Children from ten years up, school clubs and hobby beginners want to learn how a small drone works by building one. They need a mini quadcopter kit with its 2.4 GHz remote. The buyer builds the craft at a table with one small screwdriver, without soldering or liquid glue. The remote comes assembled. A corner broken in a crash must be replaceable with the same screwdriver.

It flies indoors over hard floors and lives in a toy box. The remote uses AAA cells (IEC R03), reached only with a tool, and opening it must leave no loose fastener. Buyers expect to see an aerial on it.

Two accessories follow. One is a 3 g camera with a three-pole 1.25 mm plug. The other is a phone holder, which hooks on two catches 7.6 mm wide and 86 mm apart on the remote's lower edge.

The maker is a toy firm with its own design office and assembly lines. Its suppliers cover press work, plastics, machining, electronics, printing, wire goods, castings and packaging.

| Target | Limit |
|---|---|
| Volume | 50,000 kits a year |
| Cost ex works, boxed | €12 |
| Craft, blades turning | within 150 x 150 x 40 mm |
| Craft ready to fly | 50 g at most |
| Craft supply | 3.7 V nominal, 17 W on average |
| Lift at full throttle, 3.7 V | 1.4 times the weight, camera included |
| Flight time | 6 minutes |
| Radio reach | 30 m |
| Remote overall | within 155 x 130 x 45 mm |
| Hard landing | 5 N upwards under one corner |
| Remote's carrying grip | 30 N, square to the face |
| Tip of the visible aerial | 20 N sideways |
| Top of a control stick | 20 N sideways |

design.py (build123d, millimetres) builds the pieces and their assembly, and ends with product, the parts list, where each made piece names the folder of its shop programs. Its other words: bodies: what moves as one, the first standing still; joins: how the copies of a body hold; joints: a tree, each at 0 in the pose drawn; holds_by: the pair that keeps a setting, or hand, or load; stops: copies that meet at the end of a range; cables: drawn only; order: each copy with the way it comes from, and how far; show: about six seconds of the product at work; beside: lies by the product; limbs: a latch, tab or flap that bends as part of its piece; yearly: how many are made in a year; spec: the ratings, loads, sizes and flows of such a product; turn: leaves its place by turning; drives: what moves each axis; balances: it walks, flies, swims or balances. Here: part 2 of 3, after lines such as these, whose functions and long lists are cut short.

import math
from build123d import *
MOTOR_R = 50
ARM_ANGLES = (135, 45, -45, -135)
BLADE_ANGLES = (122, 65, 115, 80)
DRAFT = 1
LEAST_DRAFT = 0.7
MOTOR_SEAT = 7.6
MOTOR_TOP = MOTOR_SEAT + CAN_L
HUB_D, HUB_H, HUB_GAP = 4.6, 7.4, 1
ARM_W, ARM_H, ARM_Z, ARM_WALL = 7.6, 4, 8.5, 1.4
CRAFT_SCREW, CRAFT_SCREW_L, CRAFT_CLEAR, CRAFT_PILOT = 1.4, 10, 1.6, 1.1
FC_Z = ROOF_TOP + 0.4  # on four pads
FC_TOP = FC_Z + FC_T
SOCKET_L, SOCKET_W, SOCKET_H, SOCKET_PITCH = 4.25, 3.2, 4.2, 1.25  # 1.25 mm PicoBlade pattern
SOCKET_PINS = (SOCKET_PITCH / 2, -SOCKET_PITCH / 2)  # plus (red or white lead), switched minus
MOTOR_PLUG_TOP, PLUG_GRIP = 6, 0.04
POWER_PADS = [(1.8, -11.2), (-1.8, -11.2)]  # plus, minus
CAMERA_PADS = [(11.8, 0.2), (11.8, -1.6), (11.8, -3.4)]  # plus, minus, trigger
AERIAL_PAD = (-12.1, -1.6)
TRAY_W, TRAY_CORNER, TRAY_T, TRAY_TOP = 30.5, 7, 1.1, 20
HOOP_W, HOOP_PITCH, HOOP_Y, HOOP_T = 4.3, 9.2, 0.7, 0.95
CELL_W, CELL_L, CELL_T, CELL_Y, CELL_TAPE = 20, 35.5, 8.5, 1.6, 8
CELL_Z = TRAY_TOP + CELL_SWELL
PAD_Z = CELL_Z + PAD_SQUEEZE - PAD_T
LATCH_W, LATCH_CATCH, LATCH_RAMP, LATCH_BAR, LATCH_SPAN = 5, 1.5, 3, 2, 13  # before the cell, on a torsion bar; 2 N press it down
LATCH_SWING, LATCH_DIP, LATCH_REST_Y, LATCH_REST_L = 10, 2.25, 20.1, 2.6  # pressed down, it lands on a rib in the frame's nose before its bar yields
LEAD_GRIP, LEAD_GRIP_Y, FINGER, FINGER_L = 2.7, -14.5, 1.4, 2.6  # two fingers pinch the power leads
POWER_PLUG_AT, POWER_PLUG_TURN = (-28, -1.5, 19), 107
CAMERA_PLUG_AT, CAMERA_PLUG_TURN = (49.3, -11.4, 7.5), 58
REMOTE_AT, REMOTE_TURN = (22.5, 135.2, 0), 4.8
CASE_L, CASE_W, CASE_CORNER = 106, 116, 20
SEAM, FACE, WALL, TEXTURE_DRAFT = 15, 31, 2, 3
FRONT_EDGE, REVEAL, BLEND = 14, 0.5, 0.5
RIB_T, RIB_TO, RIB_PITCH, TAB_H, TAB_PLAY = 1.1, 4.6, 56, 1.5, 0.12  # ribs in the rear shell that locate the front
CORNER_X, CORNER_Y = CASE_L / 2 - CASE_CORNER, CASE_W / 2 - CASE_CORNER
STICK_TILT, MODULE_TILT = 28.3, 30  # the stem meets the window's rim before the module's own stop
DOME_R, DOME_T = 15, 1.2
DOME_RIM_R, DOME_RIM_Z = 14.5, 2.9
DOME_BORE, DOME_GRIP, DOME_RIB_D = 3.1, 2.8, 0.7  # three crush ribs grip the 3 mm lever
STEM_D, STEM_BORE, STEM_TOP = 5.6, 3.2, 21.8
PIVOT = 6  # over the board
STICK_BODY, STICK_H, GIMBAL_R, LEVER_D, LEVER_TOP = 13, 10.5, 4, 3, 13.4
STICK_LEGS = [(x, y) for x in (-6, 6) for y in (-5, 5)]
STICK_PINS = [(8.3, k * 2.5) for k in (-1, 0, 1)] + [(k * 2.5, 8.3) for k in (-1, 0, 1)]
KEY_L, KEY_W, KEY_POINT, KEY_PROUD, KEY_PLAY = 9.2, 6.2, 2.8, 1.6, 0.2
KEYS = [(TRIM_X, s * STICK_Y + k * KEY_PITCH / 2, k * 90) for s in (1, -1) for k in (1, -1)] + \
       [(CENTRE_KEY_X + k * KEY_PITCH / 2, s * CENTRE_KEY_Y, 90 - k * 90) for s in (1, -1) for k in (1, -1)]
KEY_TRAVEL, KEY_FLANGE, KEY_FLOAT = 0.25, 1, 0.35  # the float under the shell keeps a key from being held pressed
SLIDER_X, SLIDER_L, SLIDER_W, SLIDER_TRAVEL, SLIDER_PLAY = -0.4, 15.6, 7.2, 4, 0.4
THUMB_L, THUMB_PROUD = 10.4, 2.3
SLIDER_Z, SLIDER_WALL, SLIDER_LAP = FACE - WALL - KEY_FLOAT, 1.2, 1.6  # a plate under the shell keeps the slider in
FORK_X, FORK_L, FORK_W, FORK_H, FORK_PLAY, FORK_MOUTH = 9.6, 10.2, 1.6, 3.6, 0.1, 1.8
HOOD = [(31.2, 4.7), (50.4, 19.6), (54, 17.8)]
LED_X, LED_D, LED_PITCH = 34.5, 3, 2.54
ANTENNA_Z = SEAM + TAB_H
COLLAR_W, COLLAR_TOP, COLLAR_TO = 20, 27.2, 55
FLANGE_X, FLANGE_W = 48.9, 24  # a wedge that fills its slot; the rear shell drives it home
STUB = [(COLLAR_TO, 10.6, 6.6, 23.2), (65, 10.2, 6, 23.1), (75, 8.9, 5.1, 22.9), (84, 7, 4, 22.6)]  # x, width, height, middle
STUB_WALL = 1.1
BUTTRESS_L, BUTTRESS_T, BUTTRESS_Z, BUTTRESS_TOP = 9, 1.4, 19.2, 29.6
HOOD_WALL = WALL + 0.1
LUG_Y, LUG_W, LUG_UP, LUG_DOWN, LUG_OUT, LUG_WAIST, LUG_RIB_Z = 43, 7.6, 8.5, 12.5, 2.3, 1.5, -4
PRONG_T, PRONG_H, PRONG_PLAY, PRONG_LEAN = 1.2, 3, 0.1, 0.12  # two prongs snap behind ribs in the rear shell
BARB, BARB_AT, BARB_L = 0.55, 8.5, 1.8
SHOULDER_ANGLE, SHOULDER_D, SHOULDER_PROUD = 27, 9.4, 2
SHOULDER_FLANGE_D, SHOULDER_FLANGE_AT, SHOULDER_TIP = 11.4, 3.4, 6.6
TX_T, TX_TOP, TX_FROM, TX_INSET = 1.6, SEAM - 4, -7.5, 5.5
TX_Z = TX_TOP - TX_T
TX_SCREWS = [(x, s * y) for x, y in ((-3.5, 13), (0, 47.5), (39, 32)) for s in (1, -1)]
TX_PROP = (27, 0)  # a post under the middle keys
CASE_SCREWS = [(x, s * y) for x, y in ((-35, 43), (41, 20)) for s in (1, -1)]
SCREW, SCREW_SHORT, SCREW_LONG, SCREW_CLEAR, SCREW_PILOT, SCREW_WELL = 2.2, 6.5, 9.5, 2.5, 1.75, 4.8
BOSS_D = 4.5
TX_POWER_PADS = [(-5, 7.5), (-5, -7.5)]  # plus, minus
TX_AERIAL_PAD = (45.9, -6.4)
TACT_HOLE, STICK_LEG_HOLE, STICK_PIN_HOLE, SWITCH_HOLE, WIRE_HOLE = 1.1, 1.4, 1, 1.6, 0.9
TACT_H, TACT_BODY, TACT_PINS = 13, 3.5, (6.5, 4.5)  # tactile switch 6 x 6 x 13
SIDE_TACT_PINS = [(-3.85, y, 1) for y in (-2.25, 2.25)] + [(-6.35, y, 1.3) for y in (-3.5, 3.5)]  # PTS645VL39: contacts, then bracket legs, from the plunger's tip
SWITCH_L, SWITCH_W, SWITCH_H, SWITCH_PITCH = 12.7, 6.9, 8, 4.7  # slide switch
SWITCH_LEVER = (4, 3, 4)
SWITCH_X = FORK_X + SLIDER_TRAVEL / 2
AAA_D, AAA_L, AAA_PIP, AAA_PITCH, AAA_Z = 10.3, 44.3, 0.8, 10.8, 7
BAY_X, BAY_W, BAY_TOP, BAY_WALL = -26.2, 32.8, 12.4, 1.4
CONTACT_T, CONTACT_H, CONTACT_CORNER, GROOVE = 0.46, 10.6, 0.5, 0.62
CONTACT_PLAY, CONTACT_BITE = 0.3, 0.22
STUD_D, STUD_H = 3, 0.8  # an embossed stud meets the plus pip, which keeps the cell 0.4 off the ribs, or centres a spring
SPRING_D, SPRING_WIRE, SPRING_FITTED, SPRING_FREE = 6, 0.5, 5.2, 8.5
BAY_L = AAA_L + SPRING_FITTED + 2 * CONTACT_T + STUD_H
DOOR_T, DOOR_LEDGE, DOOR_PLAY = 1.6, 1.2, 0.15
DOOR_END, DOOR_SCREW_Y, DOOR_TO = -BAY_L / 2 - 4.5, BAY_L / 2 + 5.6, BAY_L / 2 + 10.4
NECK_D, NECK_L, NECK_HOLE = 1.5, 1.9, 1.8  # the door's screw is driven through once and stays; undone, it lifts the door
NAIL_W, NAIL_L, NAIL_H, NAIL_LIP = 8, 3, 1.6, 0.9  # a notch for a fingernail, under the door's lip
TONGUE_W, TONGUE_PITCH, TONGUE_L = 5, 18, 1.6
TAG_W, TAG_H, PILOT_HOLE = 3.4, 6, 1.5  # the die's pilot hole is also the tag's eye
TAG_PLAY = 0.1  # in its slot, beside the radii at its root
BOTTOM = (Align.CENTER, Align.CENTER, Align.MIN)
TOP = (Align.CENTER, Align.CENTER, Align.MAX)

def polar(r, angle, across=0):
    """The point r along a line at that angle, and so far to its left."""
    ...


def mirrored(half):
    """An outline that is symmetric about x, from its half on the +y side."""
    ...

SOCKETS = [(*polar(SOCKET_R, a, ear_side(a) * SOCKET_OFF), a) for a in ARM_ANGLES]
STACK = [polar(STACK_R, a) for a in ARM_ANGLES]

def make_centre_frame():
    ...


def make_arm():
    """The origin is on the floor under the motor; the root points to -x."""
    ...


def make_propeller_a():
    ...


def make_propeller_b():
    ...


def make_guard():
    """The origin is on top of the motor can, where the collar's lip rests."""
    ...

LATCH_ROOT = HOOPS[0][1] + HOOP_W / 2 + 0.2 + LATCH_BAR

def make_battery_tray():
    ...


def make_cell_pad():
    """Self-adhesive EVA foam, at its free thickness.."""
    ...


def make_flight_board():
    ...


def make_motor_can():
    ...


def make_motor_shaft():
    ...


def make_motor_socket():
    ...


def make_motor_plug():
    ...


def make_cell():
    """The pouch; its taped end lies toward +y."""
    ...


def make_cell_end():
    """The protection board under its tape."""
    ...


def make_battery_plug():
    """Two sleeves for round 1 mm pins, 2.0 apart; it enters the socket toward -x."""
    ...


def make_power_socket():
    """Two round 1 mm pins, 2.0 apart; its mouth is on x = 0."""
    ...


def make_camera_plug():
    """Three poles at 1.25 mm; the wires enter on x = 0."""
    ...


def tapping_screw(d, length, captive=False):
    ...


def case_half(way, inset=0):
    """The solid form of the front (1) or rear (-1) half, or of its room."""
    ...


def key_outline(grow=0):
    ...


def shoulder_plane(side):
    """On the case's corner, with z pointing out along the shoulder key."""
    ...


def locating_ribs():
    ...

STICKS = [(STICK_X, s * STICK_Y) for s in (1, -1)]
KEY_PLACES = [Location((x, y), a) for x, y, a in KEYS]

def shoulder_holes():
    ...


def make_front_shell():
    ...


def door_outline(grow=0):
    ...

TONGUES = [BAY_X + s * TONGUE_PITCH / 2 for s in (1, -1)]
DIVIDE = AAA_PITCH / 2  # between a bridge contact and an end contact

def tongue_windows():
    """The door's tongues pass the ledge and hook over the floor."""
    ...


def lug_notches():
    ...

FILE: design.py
def make_rear_shell():
    with BuildPart() as shell:
        add(case_half(-1))
        add(case_half(-1, WALL), mode=Mode.SUBTRACT)
        add(locating_ribs())
        with BuildSketch(Plane.XY.offset(SEAM - REVEAL)):  # a groove marks the seam
            Rectangle(CASE_L + 2, CASE_W + 2)
            RectangleRounded(CASE_L - 2 * REVEAL, CASE_W - 2 * REVEAL, CASE_CORNER - REVEAL, mode=Mode.SUBTRACT)
        extrude(amount=REVEAL, mode=Mode.SUBTRACT)
        with BuildSketch(Plane.XY.offset(SEAM - REVEAL)):  # closes the notch under the antenna
            with Locations(((CASE_L - WALL) / 2, 0)):
                Rectangle(WALL - 0.1, COLLAR_W)
        extrude(amount=REVEAL + TAB_H, taper=TEXTURE_DRAFT)

        # battery bay
        with BuildSketch(Plane.XY.offset(WALL - 0.5)):
            add(door_outline(1.2))
            with Locations((BAY_X, DOOR_TO)):
                RectangleRounded(NAIL_W + 3, 2 * NAIL_L + 3, 2)
        extrude(amount=DOOR_T + 0.2)
        with BuildSketch(Plane.XY.offset(WALL)):
            with Locations((BAY_X, 0)):
                RectangleRounded(BAY_W + 2 * BAY_WALL + 0.2, BAY_L + 2 * BAY_WALL + 0.2, 1.5)
        extrude(amount=BAY_TOP + BAY_WALL - WALL, taper=LEAST_DRAFT)
        with BuildSketch(Plane.XY):
            add(door_outline(DOOR_PLAY))
        extrude(amount=DOOR_T, mode=Mode.SUBTRACT)
        with BuildSketch(Plane.XY):
            with Locations((BAY_X, DOOR_TO)):
                RectangleRounded(NAIL_W, 2 * NAIL_L, 1.5)
        extrude(amount=NAIL_H, mode=Mode.SUBTRACT)
        with BuildSketch(Plane.XY.offset(BAY_TOP)):
            with Locations((BAY_X, 0)):
                Rectangle(BAY_W, BAY_L)
        extrude(amount=DOOR_T - BAY_TOP, taper=-LEAST_DRAFT, mode=Mode.SUBTRACT)
        with BuildSketch(Plane.XY.offset(BAY_TOP)):  # ribs that keep the contacts against the end walls
            with Locations((BAY_X, 0)):
                with PolarLocations(0, 2, 0):
                    rib_y = BAY_L / 2 - GROOVE - 0.5
                    with Locations((-BAY_W / 2, rib_y), (BAY_W / 2, rib_y)):
                        Rectangle(2.2, 1)
                    with Locations((-DIVIDE, rib_y)):
                        Rectangle(3.2, 1)
                    with Locations((-DIVIDE, BAY_L / 2 - 0.2)):
                        Rectangle(1.1, 1.4)
        extrude(amount=DOOR_T + 1.6 - BAY_TOP, taper=LEAST_DRAFT)
        with BuildSketch(Plane.XZ):  # saddles between the cells
            for s in (1, -1):
                Polygon(*[(BAY_X + s * DIVIDE + x, BAY_TOP - z) for x, z in ((-1.4, 0), (-0.45, 1.9), (0.45, 1.9), (1.4, 0))], align=None)
        extrude(amount=AAA_L / 3, both=True)
        with BuildSketch(Plane.XY.offset(BAY_TOP)):  # the end contacts' tags pass inside
            with Locations(*[(BAY_X + s * END_X, s * (BAY_L / 2 - 0.55)) for s in (1, -1)]):
                Rectangle(TAG_W + 2 * (CONTACT_CORNER + TAG_PLAY), 1.1)
        extrude(amount=BAY_WALL, mode=Mode.SUBTRACT)
        add(tongue_windows(), mode=Mode.SUBTRACT)
        with Locations((BAY_X, DOOR_SCREW_Y, DOOR_T)):  # seat and boss for the door's screw
            Cylinder(5.3, 3, align=BOTTOM)
            Cone(BOSS_D / 2 + 0.15, BOSS_D / 2, 9.4, align=BOTTOM)
            Cylinder(3.9, 1.6, align=BOTTOM, mode=Mode.SUBTRACT)
            Cone(SCREW_PILOT / 2 + 0.05, SCREW_PILOT / 2 - 0.05, 8, align=BOTTOM, mode=Mode.SUBTRACT)
        with Locations((BAY_X, DOOR_SCREW_Y, 2 * DOOR_T)):
            Cone(SCREW_CLEAR / 2, SCREW_PILOT / 2, 0.4, align=BOTTOM, mode=Mode.SUBTRACT)

        # wells for the case screws, and a post under the board
        with BuildSketch(Plane.XY.offset(SEAM)):
            with Locations(*CASE_SCREWS):
                Circle(SCREW_WELL / 2 + 1.2)
        extrude(amount=1 - SEAM, taper=-LEAST_DRAFT)
        with BuildSketch(Plane.XY.offset(SEAM - WALL)):
            with Locations(*CASE_SCREWS):
                Circle(SCREW_WELL / 2)
        extrude(amount=WALL - SEAM, taper=-LEAST_DRAFT, mode=Mode.SUBTRACT)
        with Locations(*[(x, y, SEAM) for x, y in CASE_SCREWS]):
            Hole(SCREW_CLEAR / 2, WALL)
        with BuildSketch(Plane.XY.offset(TX_Z)):
            with Locations(TX_PROP):
                Circle(BOSS_D / 2)
        extrude(amount=1 - TX_Z, taper=-LEAST_DRAFT)
        with BuildSketch(Plane.XY.offset(TX_Z)):
            with Locations(TX_PROP):
                Circle(SCREW_PILOT / 2 + 0.03)
        extrude(amount=WALL + 0.3 - TX_Z, taper=LEAST_DRAFT, mode=Mode.SUBTRACT)

        add([shoulder_holes(), lug_notches()], mode=Mode.SUBTRACT)
    return shell.part


def door_lip():
    """The room under the door's end, for a fingernail."""
    with BuildPart() as room:
        with Locations((BAY_X, DOOR_TO, NAIL_LIP)):
            Box(NAIL_W, 2 * NAIL_LIP, DOOR_T - NAIL_LIP, align=BOTTOM)
    return room.part


def make_battery_door():
    with BuildPart() as door:
        with BuildSketch():
            add(door_outline())
        extrude(amount=DOOR_T)
        with Locations((BAY_X, DOOR_SCREW_Y)):
            Cylinder(3.7, 2 * DOOR_T, align=BOTTOM)
            Cylinder(SCREW_WELL / 2, WALL, align=BOTTOM, mode=Mode.SUBTRACT)
            Hole(NECK_HOLE / 2)
        add(door_lip(), mode=Mode.SUBTRACT)
        for x in TONGUES:
            with BuildSketch(Plane.YZ.offset(x)):
                under = WALL + 0.1
                Polygon((DOOR_END + 1.1, DOOR_T), (DOOR_END + 1.1, under + 1.1), (DOOR_END - TONGUE_L, under + 1.1), (DOOR_END - TONGUE_L, under + 0.3),
                        (DOOR_END - 0.6, under), (DOOR_END, under), (DOOR_END, DOOR_T), align=None)
            extrude(amount=TONGUE_W / 2, both=True)
    return door.part


def make_antenna():
    """A hollow stub on a collar with a flange; the aerial itself is inside the case."""
    middle, high = (ANTENNA_Z + COLLAR_TOP) / 2, COLLAR_TOP - ANTENNA_Z
    with BuildPart() as antenna:
        with BuildSketch(Plane.XZ):  # the flange leans as the ribs behind it and the wall before it do
            front = [(HOOD[-1][0] - HOOD_WALL - (z - SEAM) * math.tan(math.radians(DRAFT)), z) for z in (ANTENNA_Z, COLLAR_TOP)]
            back = [(FLANGE_X + (z - BUTTRESS_Z) * math.tan(math.radians(LEAST_DRAFT)), z) for z in (COLLAR_TOP, ANTENNA_Z)]
            Polygon(*front, *back, align=None)
        extrude(amount=FLANGE_W / 2, both=True)
        with BuildSketch(Plane.YZ.offset(FLANGE_X + WALL)):
            with Locations((0, middle)):
                RectangleRounded(COLLAR_W, high, 1.2)
        extrude(amount=COLLAR_TO - FLANGE_X - WALL, taper=DRAFT)
        fillet(antenna.faces().sort_by(Axis.X)[-1].edges(), 0.6)
        for x, width, height, z in STUB:
            with BuildSketch(Plane.YZ.offset(x)):
                with Locations((0, z)):
                    RectangleRounded(width, height, 1)
        loft(ruled=True)
        fillet(antenna.faces().sort_by(Axis.X)[-1].edges(), 0.5)
        with BuildSketch(Plane.YZ.offset(FLANGE_X - 0.1)):
            with Locations((0, middle)):
                RectangleRounded(COLLAR_W - 2 * STUB_WALL, high - 2 * STUB_WALL + 0.1, 0.5)
        extrude(amount=COLLAR_TO - STUB_WALL - FLANGE_X + 0.1, taper=DRAFT, mode=Mode.SUBTRACT)
        for x, width, height, z in STUB:
            with BuildSketch(Plane.YZ.offset(x - STUB_WALL)):
                with Locations((0, z)):
                    RectangleRounded(width - 2 * STUB_WALL, height - 2 * STUB_WALL, 0.4)
        loft(ruled=True, mode=Mode.SUBTRACT)
    return antenna.part


def lug_place(side):
    """On the seam, with x pointing out of the case."""
    return Pos(-CASE_L / 2, side * LUG_Y, SEAM) * Rot(0, 0, 180)


def lug_back(gap):
    """What lies within that gap of the case's corner, in the left lug's frame."""
    return [lug_place(1).inverse() * case_half(way, -gap) for way in (1, -1)]


LUG_PARTING = 0.7


def make_left_lug():
    """A shallow jaw that hugs both shells where their corner begins."""
    middle, high = (LUG_UP - LUG_DOWN) / 2, LUG_UP + LUG_DOWN
    skin, case = lug_back(1.15), lug_back(0.05)
    with BuildPart() as pocket:
        with BuildSketch(Plane.YZ.offset(LUG_OUT)):
            with Locations((0, middle)):
                Rectangle(LUG_W - 2.1, high - 2.6)
            with Locations((0, LUG_RIB_Z)):
                Rectangle(LUG_W, 1, mode=Mode.SUBTRACT)
        extrude(amount=-7, taper=DRAFT)
        add(skin, mode=Mode.SUBTRACT)
    with BuildPart() as prongs:
        side, catch, tip = LUG_W / 2, -BARB_AT - PRONG_PLAY, -BARB_AT - PRONG_PLAY - BARB_L
        with BuildSketch(Plane.XY.offset(-PRONG_PLAY)):
            Polygon((LUG_PARTING, side), (catch, side + PRONG_LEAN), (catch, side + PRONG_LEAN + BARB), (tip, side - 0.1), (tip, side - PRONG_T + PRONG_LEAN), (LUG_PARTING, side - PRONG_T), align=None)
            mirror(about=Plane.XZ)
        extrude(amount=-PRONG_H)
        with BuildSketch(Plane.XZ):
            with Locations((0, -PRONG_PLAY - PRONG_H / 2)):
                Polygon(*mirrored([(tip, PRONG_H / 2 - PRONG_LEAN), (LUG_PARTING, PRONG_H / 2)]), align=None)
        extrude(amount=LUG_W, both=True, mode=Mode.INTERSECT)
    with BuildPart() as lug:
        with BuildSketch(Plane.YZ.offset(LUG_PARTING)) as section:
            with Locations((0, middle)):
                RectangleRounded(LUG_W, high, 0.6)
        extrude(amount=LUG_OUT - LUG_PARTING, taper=2)
        extrude(section.sketch, amount=-6.6, taper=DRAFT)
        add(case, mode=Mode.SUBTRACT)
        add(pocket.part, mode=Mode.SUBTRACT)
        with BuildSketch(Plane.XZ):  # the cheeks narrow to a waist
            Polygon((LUG_OUT, LUG_UP - 1.5), (LUG_WAIST, 1), (LUG_WAIST, -3), (LUG_OUT, 1.5 - LUG_DOWN), align=None)
        extrude(amount=LUG_W, both=True, mode=Mode.SUBTRACT)
        add(prongs.part)
    return lug.part


def make_right_lug():
    left = make_left_lug()
    with BuildPart() as lug:
        mirror(left, about=Plane.XZ)
    return lug.part


def make_stick_dome():
    """The origin is the stick's pivot."""
    inner, socket = DOME_R - DOME_T, 7.5
    with BuildPart() as dome:
        with BuildSketch(Plane.XZ):
            Circle(DOME_R)
            Circle(inner, mode=Mode.SUBTRACT)
            with Locations((0, DOME_RIM_Z)):
                Rectangle(DOME_RIM_R, DOME_R, align=Align.MIN, mode=Mode.INTERSECT)
            Polygon((0, socket), (STEM_D / 2 - 0.1, socket), (STEM_D / 2, inner - 0.4), (STEM_D / 2, inner + 0.5), (STEM_D / 2 - 0.2, STEM_TOP), (0, STEM_TOP), align=None)
            Polygon((0, DOME_R), (STEM_BORE / 2 - 0.1, DOME_R), (STEM_BORE / 2, STEM_TOP), (0, STEM_TOP), align=None, mode=Mode.SUBTRACT)
            Polygon((0, socket), (DOME_BORE / 2, socket), (DOME_BORE / 2, LEVER_TOP), (0, LEVER_TOP), align=None, mode=Mode.SUBTRACT)
        revolve(axis=Axis.Z)
        with Locations((0, 0, socket)):
            with PolarLocations((DOME_GRIP + DOME_RIB_D) / 2, 3):
                Cylinder(DOME_RIB_D / 2, LEVER_TOP - socket, align=BOTTOM)
            Cone(DOME_BORE / 2 + 0.25, DOME_GRIP / 2 - 0.05, 0.7, align=BOTTOM, mode=Mode.SUBTRACT)
        fillet(dome.faces().sort_by(Axis.Z)[-1].outer_wire().edges(), 0.3)
    return dome.part


def make_trim_key():
    """The origin is on the ceiling of the front shell."""
    top, foot = WALL + KEY_PROUD, TX_TOP + TACT_H - FACE + WALL
    with BuildPart() as key:
        with BuildSketch(Plane.XY.offset(top)):
            add(key_outline(-0.06))
        extrude(amount=-top - KEY_FLOAT, taper=-DRAFT)
        chamfer(key.faces().sort_by(Axis.Z)[-1].edges(), 0.4)
        with BuildSketch(Plane.XY.offset(-KEY_FLOAT)):  # flange
            add(key_outline(0.75))
        extrude(amount=-KEY_FLANGE)
        with BuildSketch(Plane.XY.offset(top - 1.3)):
            add(key_outline(-1.25))
        extrude(amount=-top - KEY_FLOAT, taper=-DRAFT, mode=Mode.SUBTRACT)
        with BuildSketch(Plane.XY.offset(top - 1)):  # a blade reaches down to the switch
            Rectangle(1.4, KEY_W - 1.8)
        extrude(amount=foot + 1 - top, taper=DRAFT)
        with BuildSketch(Plane.XY.offset(top)):  # arrow
            with Locations((1.7, 0)):
                RegularPolygon(1.4, 3)
        extrude(amount=-0.2, mode=Mode.SUBTRACT)
    return key.part


def make_shoulder_key():
    """Its axis is z, with the case's outer face at z = 0."""
    r, inside, under = SHOULDER_D / 2, SHOULDER_D / 2 - 1.2, SHOULDER_PROUD - 1.3
    with BuildPart() as key:
        with BuildSketch(Plane.XZ) as section:
            back = -SHOULDER_FLANGE_AT - KEY_FLANGE
            Polygon((0, -SHOULDER_TIP), (0.9, -SHOULDER_TIP), (1, under), (inside - 0.1, under), (inside, back), (SHOULDER_FLANGE_D / 2, back),
                    (SHOULDER_FLANGE_D / 2, -SHOULDER_FLANGE_AT), (r, -SHOULDER_FLANGE_AT), (r - 0.07, SHOULDER_PROUD), (0, SHOULDER_PROUD), align=None)
            fillet(section.vertices().group_by(Axis.Y)[-1].sort_by(Axis.X)[-1], 0.8)
        revolve(axis=Axis.Z)
    return key.part


def make_slider():
    """The origin is under its rear end, on top of the plate."""
    fork, lever_top = FORK_X - SLIDER_X, TX_TOP + SWITCH_H + SWITCH_LEVER[2] - SLIDER_Z
    tongue, thumb = FACE - 0.1 - SLIDER_Z, FACE + THUMB_PROUD - SLIDER_Z
    with BuildPart() as slider:
        with BuildSketch():
            with Locations((SLIDER_L / 2, 0)):
                RectangleRounded(SLIDER_L + 2 * (SLIDER_TRAVEL + SLIDER_LAP), SLIDER_W + 1, 1)
        extrude(amount=-SLIDER_WALL)
        with BuildSketch():
            with Locations((SLIDER_L / 2, 0)):
                RectangleRounded(SLIDER_L, SLIDER_W, 0.4)
        extrude(amount=tongue, taper=DRAFT)
        with BuildSketch(Plane.XY.offset(tongue)):
            with Locations((THUMB_L / 2, 0)):
                Rectangle(THUMB_L - 0.4, SLIDER_W - 0.4)
        with BuildSketch(Plane.XY.offset(thumb)):
            with Locations((THUMB_L / 2 + 0.3, 0)):
                Rectangle(THUMB_L - 2.4, SLIDER_W - 1.2)
        loft()
        with BuildSketch(Plane.XZ):  # thumb ribs
            with Locations((THUMB_L / 2 + 0.3, thumb)):
                with GridLocations(0.95, 0, 8, 1):
                    RegularPolygon(0.3, 4)
        extrude(amount=SLIDER_W, both=True, mode=Mode.SUBTRACT)
        with BuildSketch(Plane.XY.offset(tongue)):  # arrow
            with Locations(((THUMB_L + SLIDER_L) / 2, 0)):
                RegularPolygon(1.4, 3)
        extrude(amount=-0.2, mode=Mode.SUBTRACT)
        with Locations((SLIDER_L + 1.8, 0)):  # ejector mark
            Cylinder(1.1, 0.3, mode=Mode.SUBTRACT)
        for length, top in ((SLIDER_L, tongue), (THUMB_L - 1, thumb - 0.3)):  # cored from below
            with BuildSketch(Plane.XY.offset(-SLIDER_WALL)):
                with Locations((length / 2 + 0.4, 0)):
                    RectangleRounded(length - 2 * SLIDER_WALL - 1, SLIDER_W - 2 * SLIDER_WALL - 0.1, 0.5)
                with Locations((fork, 0)):
                    Rectangle(FORK_L + 0.2, FORK_W + 0.2, mode=Mode.SUBTRACT)
            extrude(amount=top, taper=DRAFT, mode=Mode.SUBTRACT)
        with BuildSketch(Plane.XY.offset(-SLIDER_WALL)):  # a fork stands on the switch's lever
            with Locations((fork, 0)):
                Rectangle(FORK_L + 0.2, FORK_W + 0.2)
        extrude(amount=lever_top - FORK_H + SLIDER_WALL, taper=LEAST_DRAFT)
        with BuildSketch(Plane.XZ):
            gap, tip = SWITCH_LEVER[0] / 2 + FORK_PLAY, lever_top - FORK_H
            Polygon(*[(fork + x, z) for z, x in mirrored([(lever_top, gap), (tip + FORK_MOUTH, gap), (tip, gap + FORK_MOUTH)])], align=None)
        extrude(amount=FORK_W, both=True, mode=Mode.SUBTRACT)
    return slider.part


def side_switch_place(side):
    x, y = polar(CASE_CORNER - SHOULDER_TIP, side * SHOULDER_ANGLE)
    return Location((CORNER_X + x, side * CORNER_Y + y), side * SHOULDER_ANGLE)


def remote_board_outline():
    with BuildSketch() as outline:
        RectangleRounded(CASE_L - 2 * TX_INSET, CASE_W - 2 * TX_INSET, CASE_CORNER - TX_INSET)
        split(bisect_by=Plane.YZ.offset(TX_FROM))
        with Locations(*[(x + 5, y) for x, y in CASE_SCREWS if x > 0]):
            SlotCenterToCenter(10, SCREW_WELL + 3.6, mode=Mode.SUBTRACT)
    return outline.sketch


def make_remote_board():
    with BuildPart() as board:
        with BuildSketch():
            add(remote_board_outline())
            with Locations(*TX_SCREWS):
                Circle(SCREW_CLEAR / 2, mode=Mode.SUBTRACT)
            with Locations(*[(x, y) for x, y, _ in KEYS]):
                with GridLocations(*TACT_PINS, 2, 2):
                    Circle(TACT_HOLE / 2, mode=Mode.SUBTRACT)
            with Locations(*STICKS):
                with Locations(*STICK_LEGS):
                    Circle(STICK_LEG_HOLE / 2, mode=Mode.SUBTRACT)
                with Locations(*STICK_PINS):
                    Circle(STICK_PIN_HOLE / 2, mode=Mode.SUBTRACT)
            with Locations(side_switch_place(1), side_switch_place(-1)):
                for x, y, d in SIDE_TACT_PINS:
                    with Locations((x, y)):
                        Circle(d / 2, mode=Mode.SUBTRACT)
            with Locations(*[(SWITCH_X + k * SWITCH_PITCH, 0) for k in (-1, 0, 1)]):
                Circle(SWITCH_HOLE / 2, mode=Mode.SUBTRACT)
            with Locations((LED_X, LED_PITCH / 2), (LED_X, -LED_PITCH / 2), *TX_POWER_PADS, TX_AERIAL_PAD):
                Circle(WIRE_HOLE / 2, mode=Mode.SUBTRACT)
        extrude(amount=TX_T)
    return board.part


def make_stick_body():
    """Two potentiometers on a sprung gimbal.."""
    with BuildPart() as body:
        Box(STICK_BODY, STICK_BODY, STICK_H, align=BOTTOM)
        with PolarLocations(STICK_BODY / 2 + 1.5, 2, 0, 180):
            Box(3, 9, STICK_H - 0.5, align=BOTTOM)
        lean = math.radians(MODULE_TILT)
        with BuildSketch(Plane.XY.offset(PIVOT)):
            Rectangle(LEVER_D / math.cos(lean) + 0.02, LEVER_D / math.cos(lean) + 0.02)
        extrude(amount=STICK_H - PIVOT, taper=-MODULE_TILT, mode=Mode.SUBTRACT)
        with Locations((0, 0, PIVOT)):
            Sphere(GIMBAL_R + 0.1, mode=Mode.SUBTRACT)
            Cylinder(1.05, 2 * GIMBAL_R + 4.1, rotation=(0, 90, 0), mode=Mode.SUBTRACT)
        with Locations(*STICK_LEGS):
            Box(0.4, 1, 3, align=TOP)
        with Locations(*STICK_PINS):
            Box(0.5, 0.5, 3, align=TOP)
    return body.part


def make_stick_gimbal():
    with BuildPart() as gimbal:
        Sphere(GIMBAL_R)
        Box(3 * GIMBAL_R, 3 * GIMBAL_R, 2.1, mode=Mode.INTERSECT)
        Cylinder(1, 2 * GIMBAL_R + 4, rotation=(0, 90, 0))
        Sphere(GIMBAL_R - 1.4, mode=Mode.SUBTRACT)
        Cylinder(0.65, 3 * GIMBAL_R, rotation=(90, 0, 0), mode=Mode.SUBTRACT)
    return gimbal.part


def make_stick_lever():
    with BuildPart() as lever:
        Sphere(GIMBAL_R - 1.5)
        Cylinder(0.6, 2 * GIMBAL_R - 0.4, rotation=(90, 0, 0))
        Cylinder(LEVER_D / 2, LEVER_TOP, align=BOTTOM)
        chamfer(lever.faces().sort_by(Axis.Z)[-1].edges(), 0.3)
    return lever.part


def make_key_switch():
    with BuildPart() as body:
        Box(6, 6, TACT_BODY - 0.4, align=BOTTOM)
        with Locations((0, 0, TACT_BODY - 0.2)):
            Box(5.7, 5.7, 0.4)
        with Locations((0, 0, TACT_BODY)):
            Cylinder(1.85, 2.6, mode=Mode.SUBTRACT)
        with Locations((0, 0, 1.3)):
            with GridLocations(*TACT_PINS, 2, 2):
                Box(0.3, 0.7, 4.8, align=TOP)
            with GridLocations(TACT_PINS[0] - 0.5, TACT_PINS[1], 2, 2):
                Box(0.6, 0.7, 0.3, align=TOP)
    return body.part


def make_key_plunger():
    with BuildPart() as plunger:
        with Locations((0, 0, TACT_H)):
            Cylinder(1.75, TACT_H - TACT_BODY + 0.8, align=TOP)
        chamfer(plunger.faces().sort_by(Axis.Z)[-1].edges(), 0.15)
    return plunger.part


def make_side_switch():
    """The origin is on the board under the plunger's tip."""
    with BuildPart() as body:
        with Locations((-3, 0, 0)):
            Box(3.5, 7.4, 7.2, align=BOTTOM)
        with BuildSketch(Plane.YZ.offset(-1.25)):
            with Locations((0, SEAM - TX_TOP)):
                Circle(1.85)
        extrude(amount=-1.5, mode=Mode.SUBTRACT)
        with Locations(*[(x, y, 0) for x, y, _ in SIDE_TACT_PINS[2:]]):  # the bracket's cheeks
            Box(3.4, 0.35, 4, align=BOTTOM)
        for x, y, d in SIDE_TACT_PINS:
            with Locations((x, y)):
                Box(d - 0.4, 0.35, 3, align=TOP)
    return body.part


def make_side_plunger():
    with BuildPart() as plunger:
        with BuildSketch(Plane.YZ):
            with Locations((0, SEAM - TX_TOP)):
                Circle(1.75)
        extrude(amount=-2.3)
    return plunger.part


def make_power_switch():
    with BuildPart() as body:
        Box(SWITCH_L - 0.4, SWITCH_W - 0.4, SWITCH_H, align=BOTTOM)
        with Locations((0, 0, SWITCH_H)):
            Box(SWITCH_L, SWITCH_W, SWITCH_H - 0.8, align=TOP)
            Box(SWITCH_LEVER[0] + SLIDER_TRAVEL + 0.2, SWITCH_LEVER[1] + 0.2, 2, mode=Mode.SUBTRACT)
        with GridLocations(SWITCH_PITCH, 0, 3, 1):
            Box(1.2, 0.4, 3.2, align=TOP)
    return body.part


def make_power_lever():
    with BuildPart() as lever:
        with Locations((-SLIDER_TRAVEL / 2, 0, SWITCH_H - 0.95)):
            Box(*SWITCH_LEVER[:2], SWITCH_LEVER[2] + 0.95, align=BOTTOM)
    return lever.part


def make_lamp():
    """A 3 mm LED on a spacer."""
    spacer = FACE - TX_TOP - 4.8
    with BuildPart() as lamp:
        Cylinder(1.9, spacer + 1, align=BOTTOM)
        Cylinder(LED_D / 2, spacer + 5.2, align=BOTTOM)
        fillet(lamp.edges().group_by(Axis.Z)[-1], 1.4)
        with GridLocations(0, LED_PITCH, 1, 2):
            Box(0.5, 0.5, 3, align=TOP)
    return lamp.part


END_CONTACT_W = BAY_W / 2 - DIVIDE - 0.55
BRIDGE_CONTACT_W = BAY_W / 2 + DIVIDE - 0.55


def contact_corners(slot, tag=False):
    """(x, y, radius) round a contact for a slot of that width; the barb on each edge bites into the bay."""
    edge, tip = slot / 2 - CONTACT_PLAY, slot / 2 + CONTACT_BITE
    half = [(edge, -CONTACT_H, CONTACT_CORNER), (edge, -3.7, 0.25), (tip, -3, 0.25), (edge, 0, CONTACT_CORNER)]
    half += [(TAG_W / 2, 0, CONTACT_CORNER), (TAG_W / 2, TAG_H, CONTACT_CORNER)] * tag
    return [*half, *((-x, y, r) for x, y, r in reversed(half))]


def contact_blank(corners):
    with BuildSketch() as blank:
        Polygon(*[(x, y) for x, y, _ in corners], align=None)
        for x, y, r in corners:
            fillet(blank.vertices().sort_by_distance((x, y, 0))[0], r)
    return blank.sketch


BRIDGE_CONTACT, END_CONTACT = contact_corners(BRIDGE_CONTACT_W), contact_corners(END_CONTACT_W, tag=True)


# Each contact's place along the bay's end, and its studs on the cells' axes
BRIDGE_X, END_X = (BAY_W - BRIDGE_CONTACT_W) / 2, (END_CONTACT_W - BAY_W) / 2
BRIDGE_STUDS = [(k * AAA_PITCH - BRIDGE_X, AAA_Z - BAY_TOP) for k in (0, 1)]
END_STUDS = [(-AAA_PITCH - END_X, AAA_Z - BAY_TOP)]
BRIDGE_PILOT, END_PILOT = (0, -CONTACT_H / 2), (0, TAG_H - TAG_W / 2)


def emboss(studs):
    """Raises the studs on the contact that is being built."""
    for z, mode in ((CONTACT_T, Mode.ADD), (0, Mode.SUBTRACT)):
        with Locations(*[(x, y, z) for x, y in studs]):
            Cone(STUD_D / 2 + STUD_H, STUD_D / 2, STUD_H, align=BOTTOM, mode=mode)


def make_bridge_contact():
    """Joins two cells in series.."""
    with BuildPart() as contact:
        with BuildSketch():
            add(contact_blank(BRIDGE_CONTACT))
            with Locations(BRIDGE_PILOT):
                Circle(PILOT_HOLE / 2, mode=Mode.SUBTRACT)
        extrude(amount=CONTACT_T)
        emboss(BRIDGE_STUDS)
    return contact.part


def make_end_contact():
    """With a solder tag.."""
    with BuildPart() as contact:
        with BuildSketch():
            add(contact_blank(END_CONTACT))
            with Locations(END_PILOT):
                Circle(PILOT_HOLE / 2, mode=Mode.SUBTRACT)
        extrude(amount=CONTACT_T)
        emboss(END_STUDS)
    return contact.part


def make_cell_spring():
    """The room that the coil takes."""
    with BuildPart() as spring:
        Cylinder(SPRING_D / 2, SPRING_FITTED, align=BOTTOM)
        Hole(SPRING_D / 2 - SPRING_WIRE)
    return spring.part


def make_aaa_cell():
    with BuildPart() as cell:
        Cylinder(AAA_D / 2, AAA_L - AAA_PIP, align=BOTTOM)
        fillet(cell.edges().filter_by(GeomType.CIRCLE), 0.5)
        Cylinder(1.85, AAA_L, align=BOTTOM)
    return cell.part


# ================================================================ assembly
REMOTE = Location(REMOTE_AT, REMOTE_TURN)
ON_TX = REMOTE * Pos(0, 0, TX_TOP)
MOTORS = [Location((*polar(MOTOR_R, a), 0), a) for a in ARM_ANGLES]
HUBS = [Location((*polar(MOTOR_R, a), MOTOR_TOP + HUB_GAP), b) for a, b in zip(ARM_ANGLES, BLADE_ANGLES)]
SOCKET_PLACES = [Location((x, y, FC_TOP), a) for x, y, a in SOCKETS]
POWER_PLUG = Location(POWER_PLUG_AT, POWER_PLUG_TURN)
CAMERA_PLUG = Location(CAMERA_PLUG_AT, CAMERA_PLUG_TURN)
BAY = REMOTE * Pos(BAY_X, 0, 0)
BAY_ENDS = [BAY * Rot(0, 0, a) * Pos(0, BAY_L / 2, BAY_TOP) * Rot(90, 0, 0) for a in (0, 180)]
# each cell stands on its spring; they point to +y, -y and +y in turn
CELL_SEATS = [BAY * Pos(k * AAA_PITCH, 0, AAA_Z) * Rot(-90 * way, 0, 0) * Pos(0, 0, CONTACT_T - BAY_L / 2) for k, way in ((-1, 1), (0, -1), (1, 1))]

if __name__ == "__main__":
    arm, propeller_a, propeller_b, guard = make_arm(), make_propeller_a(), make_propeller_b(), make_guard()
    can, shaft, socket, plug = make_motor_can(), make_motor_shaft(), make_motor_socket(), make_motor_plug()
    craft_screw, short_screw, long_screw = tapping_screw(CRAFT_SCREW, CRAFT_SCREW_L), tapping_screw(SCREW, SCREW_SHORT), tapping_screw(SCREW, SCREW_LONG)
    dome, key, shoulder = make_stick_dome(), make_trim_key(), make_shoulder_key()
    stick_body, gimbal, stick_lever = make_stick_body(), make_stick_gimbal(), make_stick_lever()
    key_switch, key_plunger, side_switch, side_plunger = make_key_switch(), make_key_plunger(), make_side_switch(), make_side_plunger()
    bridge, end_contact, spring, aaa = make_bridge_contact(), make_end_contact(), make_cell_spring(), make_aaa_cell()
    assembly = Compound(children=[
        Location() * make_centre_frame(),  # Centre frame-1
        *[place * arm for place in MOTORS],  # Arm
        Pos(0, 0, FC_Z) * make_flight_board(),  # Flight board-1
        Location() * make_battery_tray(),  # Battery tray-1
        Pos(0, HOOP_Y, PAD_Z) * make_cell_pad(),  # Cell pad-1
        *[Pos(x, y, ARM_Z) * Rot(180, 0, 0) * craft_screw for x, y in STACK],  # Frame screw
        *[place * Pos(0, 0, MOTOR_TOP) * can for place in MOTORS[0::2]],  # Motor A
        *[place * Pos(0, 0, MOTOR_TOP) * can for place in MOTORS[1::2]],  # Motor B
        *[place * Pos(0, 0, MOTOR_TOP) * shaft for place in MOTORS[0::2]],  # Motor shaft A
        *[place * Pos(0, 0, MOTOR_TOP) * shaft for place in MOTORS[1::2]],  # Motor shaft B
        *[place * propeller_a for place in HUBS[0::2]],  # Propeller A
        *[place * propeller_b for place in HUBS[1::2]],  # Propeller B
        *[place * Pos(0, 0, MOTOR_TOP) * guard for place in MOTORS],  # Guard
        *[place * socket for place in SOCKET_PLACES[0::2]],  # Motor socket A
        *[place * socket for place in SOCKET_PLACES[1::2]],  # Motor socket B
        *[place * plug for place in SOCKET_PLACES[0::2]],  # Motor plug A
        *[place * plug for place in SOCKET_PLACES[1::2]],  # Motor plug B
        Pos(0, CELL_Y, CELL_Z) * make_cell(),  # Flight battery-1
        Pos(0, CELL_Y, CELL_Z) * make_cell_end(),  # Battery protection-1
        POWER_PLUG * make_battery_plug(),  # Battery plug-1
        POWER_PLUG * make_power_socket(),  # Power socket-1
        CAMERA_PLUG * make_camera_plug(),  # Camera plug-1
        REMOTE * make_rear_shell(),  # Rear shell-1
        REMOTE * make_front_shell(),  # Front shell-1
        REMOTE * make_battery_door(),  # Battery door-1
        REMOTE * make_antenna(),  # Antenna stub-1
        REMOTE * lug_place(1) * make_left_lug(),  # Left lug-1
        REMOTE * lug_place(-1) * make_right_lug(),  # Right lug-1
        REMOTE * Pos(0, 0, TX_Z) * make_remote_board(),  # Remote board-1
        *[ON_TX * Pos(x, y) * stick_body for x, y in STICKS],  # Stick module
        *[ON_TX * Pos(x, y, PIVOT) * gimbal for x, y in STICKS],  # Stick gimbal
        *[ON_TX * Pos(x, y, PIVOT) * stick_lever for x, y in STICKS],  # Stick lever
        *[ON_TX * Pos(x, y, PIVOT) * dome for x, y in STICKS],  # Stick dome
        *[REMOTE * place * Pos(0, 0, FACE - WALL) * key for place in KEY_PLACES],  # Trim key
        *[ON_TX * Pos(x, y) * key_switch for x, y, _ in KEYS],  # Key switch
        *[ON_TX * Pos(x, y) * key_plunger for x, y, _ in KEYS],  # Key plunger
        *[REMOTE * Location(shoulder_plane(s)) * shoulder for s in (1, -1)],  # Shoulder key
        *[ON_TX * side_switch_place(s) * side_switch for s in (1, -1)],  # Shoulder switch
        *[ON_TX * side_switch_place(s) * side_plunger for s in (1, -1)],  # Shoulder plunger
        REMOTE * Pos(SLIDER_X, 0, SLIDER_Z) * make_slider(),  # Slider-1
        ON_TX * Pos(SWITCH_X, 0) * make_power_switch(),  # Power switch-1
        ON_TX * Pos(SWITCH_X, 0) * make_power_lever(),  # Power switch lever-1
        ON_TX * Pos(LED_X, 0) * make_lamp(),  # Power LED-1
        *[end * Pos(BRIDGE_X, 0) * bridge for end in BAY_ENDS],  # Bridge contact
        *[end * Pos(END_X, 0) * end_contact for end in BAY_ENDS],  # End contact
        *[seat * spring for seat in CELL_SEATS],  # Cell spring
        *[seat * Pos(0, 0, SPRING_FITTED) * aaa for seat in CELL_SEATS],  # AAA cell
        *[REMOTE * Pos(x, y, TX_Z) * Rot(180, 0, 0) * short_screw for x, y in TX_SCREWS],  # Board screw
        *[REMOTE * Pos(x, y, SEAM - WALL) * Rot(180, 0, 0) * long_screw for x, y in CASE_SCREWS],  # Case screw
        REMOTE * Pos(BAY_X, DOOR_SCREW_Y, WALL) * Rot(180, 0, 0) * tapping_screw(SCREW, SCREW_SHORT, captive=True),  # Door screw-1
    ])


# ================================================================ product
def at(place, *point):
    return list((place * Pos(*point)).position)


def way(place, *direction):
    return list((place * Pos(*direction)).position - place.position)


def copies(name, count):
    return [f"{name}-{k + 1}" for k in range(count)]


def wire(d, colour, points):
    """A lead that runs smoothly through the points."""
    points = [Vector(*p) for p in points]
    legs = [(b - a).normalized() for a, b in zip(points, points[1:])]
    heads = [legs[0], *((a + b).normalized() for a, b in zip(legs, legs[1:])), legs[-1]]
    return {"d": d, "finish": f"{colour} pvc", "through": [["frame", list(p), list(h)] for p, h in zip(points, heads)]}


def loom(d, colours, starts, route, ends, loose=()):
    """Leads side by side along one route, each from its own terminal to its own terminal; they part a little at the loose points."""
    route, across, sides = [Vector(*p) for p in route], Vector(*starts[0]) - Vector(*starts[-1]), []
    for before, after in zip([route[0], *route], [*route[1:], route[-1]]):
        head = (after - before).normalized()
        across = (across - head * across.dot(head)).normalized()
        sides.append(across * (d + (0.9 if len(sides) in loose else 0.1)))
    middle = (len(colours) - 1) / 2
    return [wire(d, colour, [start, *(p + side * (middle - k) for p, side in zip(route, sides)), end]) for k, (colour, start, end) in enumerate(zip(colours, starts, ends))]


MOTOR_WIRE, POWER_WIRE, CAMERA_WIRE, TX_WIRE, AERIAL_WIRE = 0.7, 1.5, 1.1, 1, 0.7
MOTOR_COLOURS = [("red", "blue"), ("white", "black")] * 2
LEAD_TURN = [(-0.8, 0, 6.6), (-1.5, 0, 5.1), (-2.9, 0, 4.5), (-4.3, 0, 5.1), (-5, 0, 6.6), (-5, 0, 10), (-5.2, 0, 13.5)]  # under the can and up the slot
MOTOR_ROUTES = [
    [(-30, 31.6, 17), (-25.3, 32, 19), (-20.5, 31, 20), (-15.5, 29.5, 21), (-10.4, 29, 22), (-5.7, 27.5, 22.5), (-3.6, 24.4, 22.5), (-6, 21.6, 22.5), (-10.5, 21.4, 22.5), (-13.5, 19, 23.8)],
    [(29.5, 31.4, 16.5), (24.2, 32, 18), (17.5, 34.3, 19), (9.9, 37, 21), (2.9, 35.5, 22), (-0.4, 30, 23), (-0.5, 24.8, 24), (3, 21.7, 24), (9.3, 21.4, 23.5), (13.4, 20, 24)],
    [(30.6, -32, 17.5), (27.8, -36, 21), (22.5, -37.3, 23), (15.1, -32.5, 23), (8.4, -25.5, 23), (6.2, -21, 23), (8.4, -17.8, 23.2), (12.2, -17, 24)],
    [(-31.6, -29.6, 17), (-33.3, -24, 18.5), (-34.2, -16, 18), (-33, -10, 16), (-29, -7, 14.8), (-23.5, -5.5, 15.2), (-18.8, -4.4, 18.6), (-14.8, -5.8, 22.2), (-13, -9.6, 23.6), (-13.8, -13.6, 24.2)]]
BATTERY_ROUTE = [(-9.5, 21.8, 26), (-13.5, 23.4, 26), (-19, 22.8, 25), (-25.4, 19.4, 23.8), (-29.6, 14, 21.8), (-30.5, 8.5, 19.6)]
POWER_ROUTE = [(-22.4, -18, 18.8), (-19.6, -24, 17.5), (-15.4, -29, 15.8), (-10, -30, 14.8), (-5.6, -27.4, 15), (-1.6, -23.8, 16.2), (0, -19, 17.6), (0, LEAD_GRIP_Y - FINGER / 2, 17.5), (0, LEAD_GRIP_Y + FINGER, 17.4)]
CAMERA_ROUTE = [(14.8, -3, 16.4), (19, -7, 15.4), (23.3, -12, 13.4), (28, -15.8, 11), (35.3, -17.6, 9.5), (42.5, -16.8, 8.2), (47.2, -14.2, 7.6)]

# Rails
#   craft 3.7 V, 2.9 A in a hover, 6.8 A at full throttle and 8 A at most: cell (10 A) > protection board > battery plug and power socket (9 A) > 22 AWG > J5 of the flight board
#   craft 3.0 V, 40 mA: regulator U5 > controller U1, receiver U2, gyro and accelerometer U3, barometer U4; all four still run at 2.4 V
#   remote 4.5 V, 40 mA: three AAA cells > end contacts > J1 > diode D2 > slide switch SW11 > regulator U3 (3.0 V) > controller U1, transmitter U2
# Motors 1 to 4, 2 A each at most: MOSFETs Q1 to Q4 (5 A) with diodes D1 to D4 > sockets J1 to J4 (2 A) > their own two leads (28 AWG); red and white are plus.
#   U1 reads each motor's shunt, R14 to R17, in every pulse and shortens the pulses to hold 2 A, which a free rotor reaches too, in a climb on a full cell.
#   A rotor that takes its 2 A at under 3.1 V (the pulses' share of the cell's volts, read at R2 and R3) for half a second is blocked, and all four stop.
# Sticks RV1 to RV4 go to the remote's analogue inputs, keys SW1 to SW10 to its digital ones. There are no brakes, encoders or fans.
# Stop: pulling the battery plug cuts all, and R6 to R9 hold the gates low in a reset; U1's firmware, still to be written, is to start the rotors when both shoulder keys are held for a second, and to stop them when both are pressed again, after half a second without signal or when one is blocked.
CABLES = [lead for motor, socket_place, colours, route in zip(MOTORS, SOCKET_PLACES, MOTOR_COLOURS, MOTOR_ROUTES) for lead in loom(
    MOTOR_WIRE, colours, [at(motor, -0.8, s * 0.4, MOTOR_SEAT) for s in (1, -1)],
    [*(at(motor, *p) for p in LEAD_TURN), *route, at(socket_place, 0, 0, MOTOR_PLUG_TOP + 1.6)],
    [at(socket_place, x, 0, MOTOR_PLUG_TOP - 1.2) for x in SOCKET_PINS], range(len(LEAD_TURN) + 1, len(LEAD_TURN) + 6))]
CABLES += loom(POWER_WIRE, ("red", "black"), [(x, CELL_Y + CELL_L / 2, CELL_Z + z) for x, z in ((-6.2, 6.8), (-7.6, 5.6))], BATTERY_ROUTE, [at(POWER_PLUG, 4, s, 0) for s in (1, -1)])
CABLES += loom(POWER_WIRE, ("red", "black"), [at(POWER_PLUG, -11.5, s, 0) for s in (1, -1)], POWER_ROUTE, [(x, y, FC_TOP) for x, y in POWER_PADS])
CABLES += loom(CAMERA_WIRE, ("red", "black", "white"), [(x, y, FC_TOP) for x, y in CAMERA_PADS], CAMERA_ROUTE, [at(CAMERA_PLUG, 1, k * SOCKET_PITCH, 0) for k in (1, 0, -1)])
CABLES += [wire(AERIAL_WIRE, "white", [(*AERIAL_PAD, FC_TOP), (-13.5, -1.6, 16.2), (-17, -1.4, 16.2), (-21, -1.4, 15.6), (-24.6, -2.2, 14.4),
                                       (-26, -5.2, 12.2), (-25.8, -10, 11.4), (-26, -18.4, 11.4)])]  # a quarter wave, 31 long
TAG_Z = BAY_TOP + TAG_H - TAG_W / 2
# The cells' leads lie in a loop over the bay, long enough to lay the two shells side by side; the aerial stands on the board, a quarter wave, behind the stub.
CABLES += [wire(TX_WIRE, colour, [at(REMOTE, *p) for p in ((x, s * (BAY_L / 2 - CONTACT_T), TAG_Z), (x - 1, s * 20, TAG_Z + 1), (-43, s * 13, 20), (-39, s * 4.5, 21), (-25, s * 5, 20),
                                                           (pad[0] - 4, pad[1], TAG_Z), (*pad, TX_TOP + 2.5), (*pad, TX_TOP))])
           for colour, s, x, pad in zip(("red", "black"), (1, -1), (BAY_X - AAA_PITCH, BAY_X + AAA_PITCH), TX_POWER_PADS)]
CABLES += [wire(AERIAL_WIRE, "white", [at(REMOTE, TX_AERIAL_PAD[0], TX_AERIAL_PAD[1] + y, TX_TOP + z) for y, z in ((0, 0), (0, 12.5), (1, 15), (3.5, 16), (16, 16))])]

MOTOR_A, MOTOR_B = (f"coreless motor 7 x 20, shaft 1, 3.7 V, 48000 rpm, {hand}" for hand in ("clockwise, red and blue leads", "anticlockwise, white and black leads"))
BATTERY = "lithium polymer pouch cell 852035, 3.7 V, 500 mAh, 20 C, with protection board, thermistor, leads and plug"
STICK = "thumb stick, two 10k potentiometers, self-centring, 30 degrees"
TACT = "tactile switch 6 x 6 x 13, through-hole, 1.6 N"
SIDE_TACT = "tactile switch 6 x 6, right angle, through-hole, 1.6 N"
SLIDE = "slide switch SPDT, 12.7 x 6.9, 4 mm travel, lever 4"
BLACK, SOLDER_MASK = "#1b1c1f plastic", "#141618 plastic"
PROPELLERS = ["Propeller A-1", "Propeller B-1", "Propeller A-2", "Propeller B-2"]
CANS = [name.replace("Propeller", "Motor") for name in PROPELLERS]
SHAFTS = [name.replace("Propeller", "Motor shaft") for name in PROPELLERS]
LUGS = ["Left lug-1", "Right lug-1"]
MOTOR_SOCKETS = [name.replace("Propeller", "Motor socket") for name in PROPELLERS]
MOTOR_PLUGS = [name.replace("Propeller", "Motor plug") for name in PROPELLERS]
SPRING_PLATES = ["Bridge contact-2", "Bridge contact-1", "End contact-2"]
SIDES = ["left", "right"]
UP, DOWN = [0, 0, 1], [0, 0, -1]


def moulded(folder, material="ABS", finish=BLACK):
    return {"folder": folder, "material": material, "finish": finish}


def bought(name, material, finish, grams):
    return {"bought": name, "material": material, "finish": finish, "grams": grams}


product = {
    "name": "Mini DIY quadcopter kit with remote",
    "yearly": 50000,
    "pieces": {
        "Centre frame": moulded("centre_frame"),
        "Arm": moulded("arm"),
        "Battery tray": moulded("battery_tray"),
        "Cell pad": {"folder": "cell_pad", "material": "foam", "finish": "black foam"},
        "Propeller A": moulded("propeller_a", "PP", "#33363a plastic"),
        "Propeller B": moulded("propeller_b", "PP", "#33363a plastic"),
        "Guard": moulded("guard"),
        "Flight board": {"folder": "flight_board", "material": "FR4", "finish": SOLDER_MASK},
        "Frame screw": {"bought": f"TAPPING {CRAFT_SCREW}x{CRAFT_SCREW_L}"},
        "Motor A": bought(MOTOR_A, "steel, nickel plated", "nickel", 3.31),
        "Motor B": bought(MOTOR_B, "steel, nickel plated", "nickel", 3.31),
        "Motor shaft A": bought(MOTOR_A, "stainless steel", "steel", 0.18),
        "Motor shaft B": bought(MOTOR_B, "stainless steel", "steel", 0.18),
        "Motor socket A": bought("board socket 1.25 mm, 2 poles, upright, red, 2 A", "PA6", "#e0402c plastic", 0.05),
        "Motor socket B": bought("board socket 1.25 mm, 2 poles, upright, white, 2 A", "PA6", "white plastic", 0.05),
        "Motor plug A": bought("crimp plug 1.25 mm, 2 poles, red, 2 A", "PA6", "#e0402c plastic", 0.05),
        "Motor plug B": bought("crimp plug 1.25 mm, 2 poles, white, 2 A", "PA6", "white plastic", 0.05),
        "Flight battery": bought(BATTERY, "foil pouch, lithium polymer", "#dfe2e2 paint", 11.2),
        "Battery protection": bought(BATTERY, "circuit board under filament tape", "#c3d0d2 plastic", 0.8),
        "Battery plug": bought("battery plug 2.0 mm, 2 poles, polarised, sleeves for 1 mm round pins, 9 A", "PA6", "white plastic", 0.3),
        "Power socket": bought("battery socket 2.0 mm, 2 poles, polarised, solid 1 mm round pins, 9 A", "PA6", "white plastic", 0.45),
        "Camera plug": bought("crimp socket 1.25 mm, 3 poles, 1 A", "PA6", "white plastic", 0.12),
        "Front shell": moulded("front_shell"),
        "Rear shell": moulded("rear_shell"),
        "Battery door": moulded("battery_door"),
        "Antenna stub": moulded("antenna_stub"),
        "Left lug": moulded("left_lug"),
        "Right lug": moulded("right_lug"),
        "Stick dome": moulded("stick_dome", finish="#0e0e10 plastic"),
        "Trim key": moulded("trim_key"),
        "Shoulder key": moulded("shoulder_key"),
        "Slider": moulded("slider"),
        "Remote board": {"folder": "remote_board", "material": "FR4", "finish": SOLDER_MASK},
        "Bridge contact": {"folder": "bridge_contact", "material": "steel DC01", "finish": "nickel"},
        "End contact": {"folder": "end_contact", "material": "steel DC01", "finish": "nickel"},
        "Cell spring": {"folder": "cell_spring", "material": "spring steel", "finish": "nickel"},
        "Stick module": bought(STICK, "steel and PA6", "zinc steel", 3.5),
        "Stick gimbal": bought(STICK, "pom", "white plastic", 0.2),
        "Stick lever": bought(STICK, "pom", "black plastic", 0.3),
        "Key switch": bought(TACT, "pa6", "black plastic", 0.25),
        "Key plunger": bought(TACT, "pom", "grey plastic", 0.13),
        "Shoulder switch": bought(SIDE_TACT, "pa6", "black plastic", 0.4),
        "Shoulder plunger": bought(SIDE_TACT, "pom", "grey plastic", 0.03),
        "Power switch": bought(SLIDE, "zinc steel", "zinc steel", 1.54),
        "Power switch lever": bought(SLIDE, "pom", "black plastic", 0.3),
        "Power LED": bought("red LED 3 mm on a spacer, 2 V 5 mA", "epoxy", "#8c1414 plastic", 0.25),
        "AAA cell": {"bought": "CELL AAA", "grams": 11.4},
        "Board screw": {"bought": f"TAPPING {SCREW}x{SCREW_SHORT}"},
        "Case screw": {"bought": f"TAPPING {SCREW}x{SCREW_LONG}"},
        "Door screw": {**bought(f"captive tapping screw {SCREW} x {SCREW_SHORT}, pan head, cross recess, neck {NECK_D}", "steel", "zinc steel", 0.25),
                       "threads": [{"male": True, "d": SCREW, "pitch": -0.8, "from": [0, 0, -NECK_L], "to": [0, 0, -SCREW_SHORT]}]},
    },
    "bodies": {
        "frame": ["Centre frame-1"],
        **{f"rotor {k + 1}": [SHAFTS[k], name] for k, name in enumerate(PROPELLERS)},
        **{f"{side} gimbal": [f"Stick gimbal-{k + 1}"] for k, side in enumerate(SIDES)},
        **{f"{side} stick": [f"Stick lever-{k + 1}", f"Stick dome-{k + 1}"] for k, side in enumerate(SIDES)},
        **{f"trim key {k + 1}": [f"Trim key-{k + 1}", f"Key plunger-{k + 1}"] for k in range(len(KEYS))},
        **{f"{side} shoulder key": [f"Shoulder key-{k + 1}", f"Shoulder plunger-{k + 1}"] for k, side in enumerate(SIDES)},
        "power slider": ["Slider-1", "Power switch lever-1"],
    },
    "joins": [
        *[[name, f"Arm-{k + 1}", "press"] for k, name in enumerate(CANS)],
        *[[*pair, "press"] for pair in zip(PROPELLERS, SHAFTS)],
        *[[f"Guard-{k + 1}", name, "press"] for k, name in enumerate(CANS)],
        *[[name, "Flight board-1", "solder"] for name in MOTOR_SOCKETS],
        *[[male, female, "press"] for male, female in zip(MOTOR_PLUGS, MOTOR_SOCKETS)],  # plugged, and pulled by hand
        ["Cell pad-1", "Battery tray-1", "glue"],
        ["Battery plug-1", "Power socket-1", "press"],  # plugged; the pair hangs on its four leads
        *[[name, "Remote board-1", "solder"] for name in (*copies("Stick module", 2), *copies("Key switch", 8), *copies("Shoulder switch", 2), "Power switch-1", "Power LED-1")],
        *[[f"Stick dome-{k}", f"Stick lever-{k}", "press"] for k in (1, 2)],
        *[[name, "Rear shell-1", "snap"] for name in LUGS],
        *[[name, "Rear shell-1", "press"] for name in (*copies("Bridge contact", 2), *copies("End contact", 2))],  # by their barbs
        *[[f"Cell spring-{k + 1}", name, "solder"] for k, name in enumerate(SPRING_PLATES)],
    ],
    "joints": [
        *[{"name": f"rotor {k + 1}", "type": "hinge", "on": "frame", "moves": f"rotor {k + 1}", "at": at(place, 0, 0, MOTOR_TOP), "axis": UP} for k, place in enumerate(MOTORS)],
        *[{"name": name, "type": "hinge", "on": on, "moves": moves, "at": at(ON_TX, *STICKS[k], PIVOT), "axis": way(REMOTE, *axis), "range": [-STICK_TILT, STICK_TILT],
           "holds_by": [f"{fixed}-{k + 1}", f"{moving}-{k + 1}"]}
          for k, (side, across, along) in enumerate((("left", "yaw", "throttle"), ("right", "roll", "pitch")))
          for name, on, moves, axis, fixed, moving in ((across, "frame", f"{side} gimbal", (1, 0, 0), "Stick module", "Stick gimbal"),
                                                       (along, f"{side} gimbal", f"{side} stick", (0, 1, 0), "Stick gimbal", "Stick lever"))],
        *[{"name": f"trim key {k + 1}", "type": "slide", "on": "frame", "moves": f"trim key {k + 1}", "at": at(REMOTE, x, y, FACE), "axis": DOWN, "range": [0, KEY_TRAVEL],
           "holds_by": [f"Key switch-{k + 1}", f"Key plunger-{k + 1}"]} for k, (x, y, _) in enumerate(KEYS)],
        *[{"name": f"{side} shoulder key", "type": "slide", "on": "frame", "moves": f"{side} shoulder key", "at": at(REMOTE * Location(shoulder_plane(s)), 0, 0, 0),
           "axis": way(REMOTE * Location(shoulder_plane(s)), 0, 0, -1), "range": [0, KEY_TRAVEL]} for side, s in zip(SIDES, (1, -1))],
        {"name": "power", "type": "slide", "on": "frame", "moves": "power slider", "at": at(REMOTE, FORK_X, 0, FACE), "axis": way(REMOTE, 1, 0, 0), "range": [0, SLIDER_TRAVEL],
         "holds_by": ["Power switch-1", "Power switch lever-1"]},
    ],
    "limbs": [{"name": "cell latch", "of": "Battery tray-1", "box": [[0.2 - LATCH_SPAN / 2, LATCH_ROOT - LATCH_BAR - 0.1, TRAY_TOP - TRAY_T - 0.1], [LATCH_SPAN / 2 - 0.2, CELL_L, CELL_Z + LATCH_CATCH + 0.1]],
               "at": [0, LATCH_ROOT - LATCH_BAR / 2, TRAY_TOP - TRAY_T / 2], "axis": [-1, 0, 0], "range": [0, LATCH_SWING]}],
    "stops": [
        *[{"joint": name, "at": s * STICK_TILT, "between": [f"Stick dome-{k}", "Front shell-1"]} for k, names in ((1, ("yaw", "throttle")), (2, ("roll", "pitch"))) for name in names for s in (1, -1)],
        {"joint": "cell latch", "at": LATCH_SWING, "between": ["cell latch", "Centre frame-1"]},
    ],
    # 0.74 mN m an ampere and 1.1 ohm with its switch; cell, protection and plug add 0.075 ohm, which all four share. A propeller takes 1.16 mN m and lifts 18 g at 16,500 rpm.
    # Hover at 48.5 g: 13,500 rpm and 1.05 A, 1.2 W in the winding. Full throttle, for a climb of seconds: 16,750 rpm, 1.7 A and 74 g in all from a cell at 3.7 V, which sags to 3.2 V;
    # 18,100 rpm, just under 2 A and 87 g from a full one. Rated: the 1.4 A that the motor is sold for. Peak: the board's limit of 2 A.
    "drives": [{"joint": f"rotor {k + 1}", "by": [CANS[k], SHAFTS[k]], "rated": 0.001, "peak": 0.0014, "speed": 99000, "brake": False} for k in range(4)],
    "balances": True,  # it flies
    "beside": ["Rear shell-1"],
    "cables": CABLES,
    "order": [
        {"put": ["Centre frame-1"]},
        *[{"put": [f"Arm-{k + 1}"], "from": way(place, 1, 0, 0), "travel": 20} for k, place in enumerate(MOTORS)],
        *[{"put": list(pair), "from": UP, "travel": 25} for pair in zip(CANS, SHAFTS)],
        {"group": "flight board", "steps": [{"put": ["Flight board-1"]}, {"put": MOTOR_SOCKETS, "from": UP, "travel": 10}]},
        {"put": ["@flight board"], "from": UP, "travel": 30},
        {"put": ["Battery tray-1"], "from": UP, "travel": 30},
        {"put": ["Cell pad-1"], "from": UP, "travel": 20},
        {"put": copies("Frame screw", 4), "from": DOWN, "travel": 20},
        {"put": MOTOR_PLUGS, "from": UP, "travel": 20},
        {"put": ["Flight battery-1", "Battery protection-1"], "from": [0, 1, 0], "travel": 45},
        {"put": copies("Guard", 4), "from": UP, "travel": 15},
        {"put": PROPELLERS, "from": UP, "travel": 15},
        {"put": ["Camera plug-1"], "from": [1, 0, 0], "travel": 30},
        {"put": ["Power socket-1"], "from": [-1, 0, 0], "travel": 40},
        {"put": ["Battery plug-1"], "from": way(POWER_PLUG, 1, 0, 0), "travel": 8},
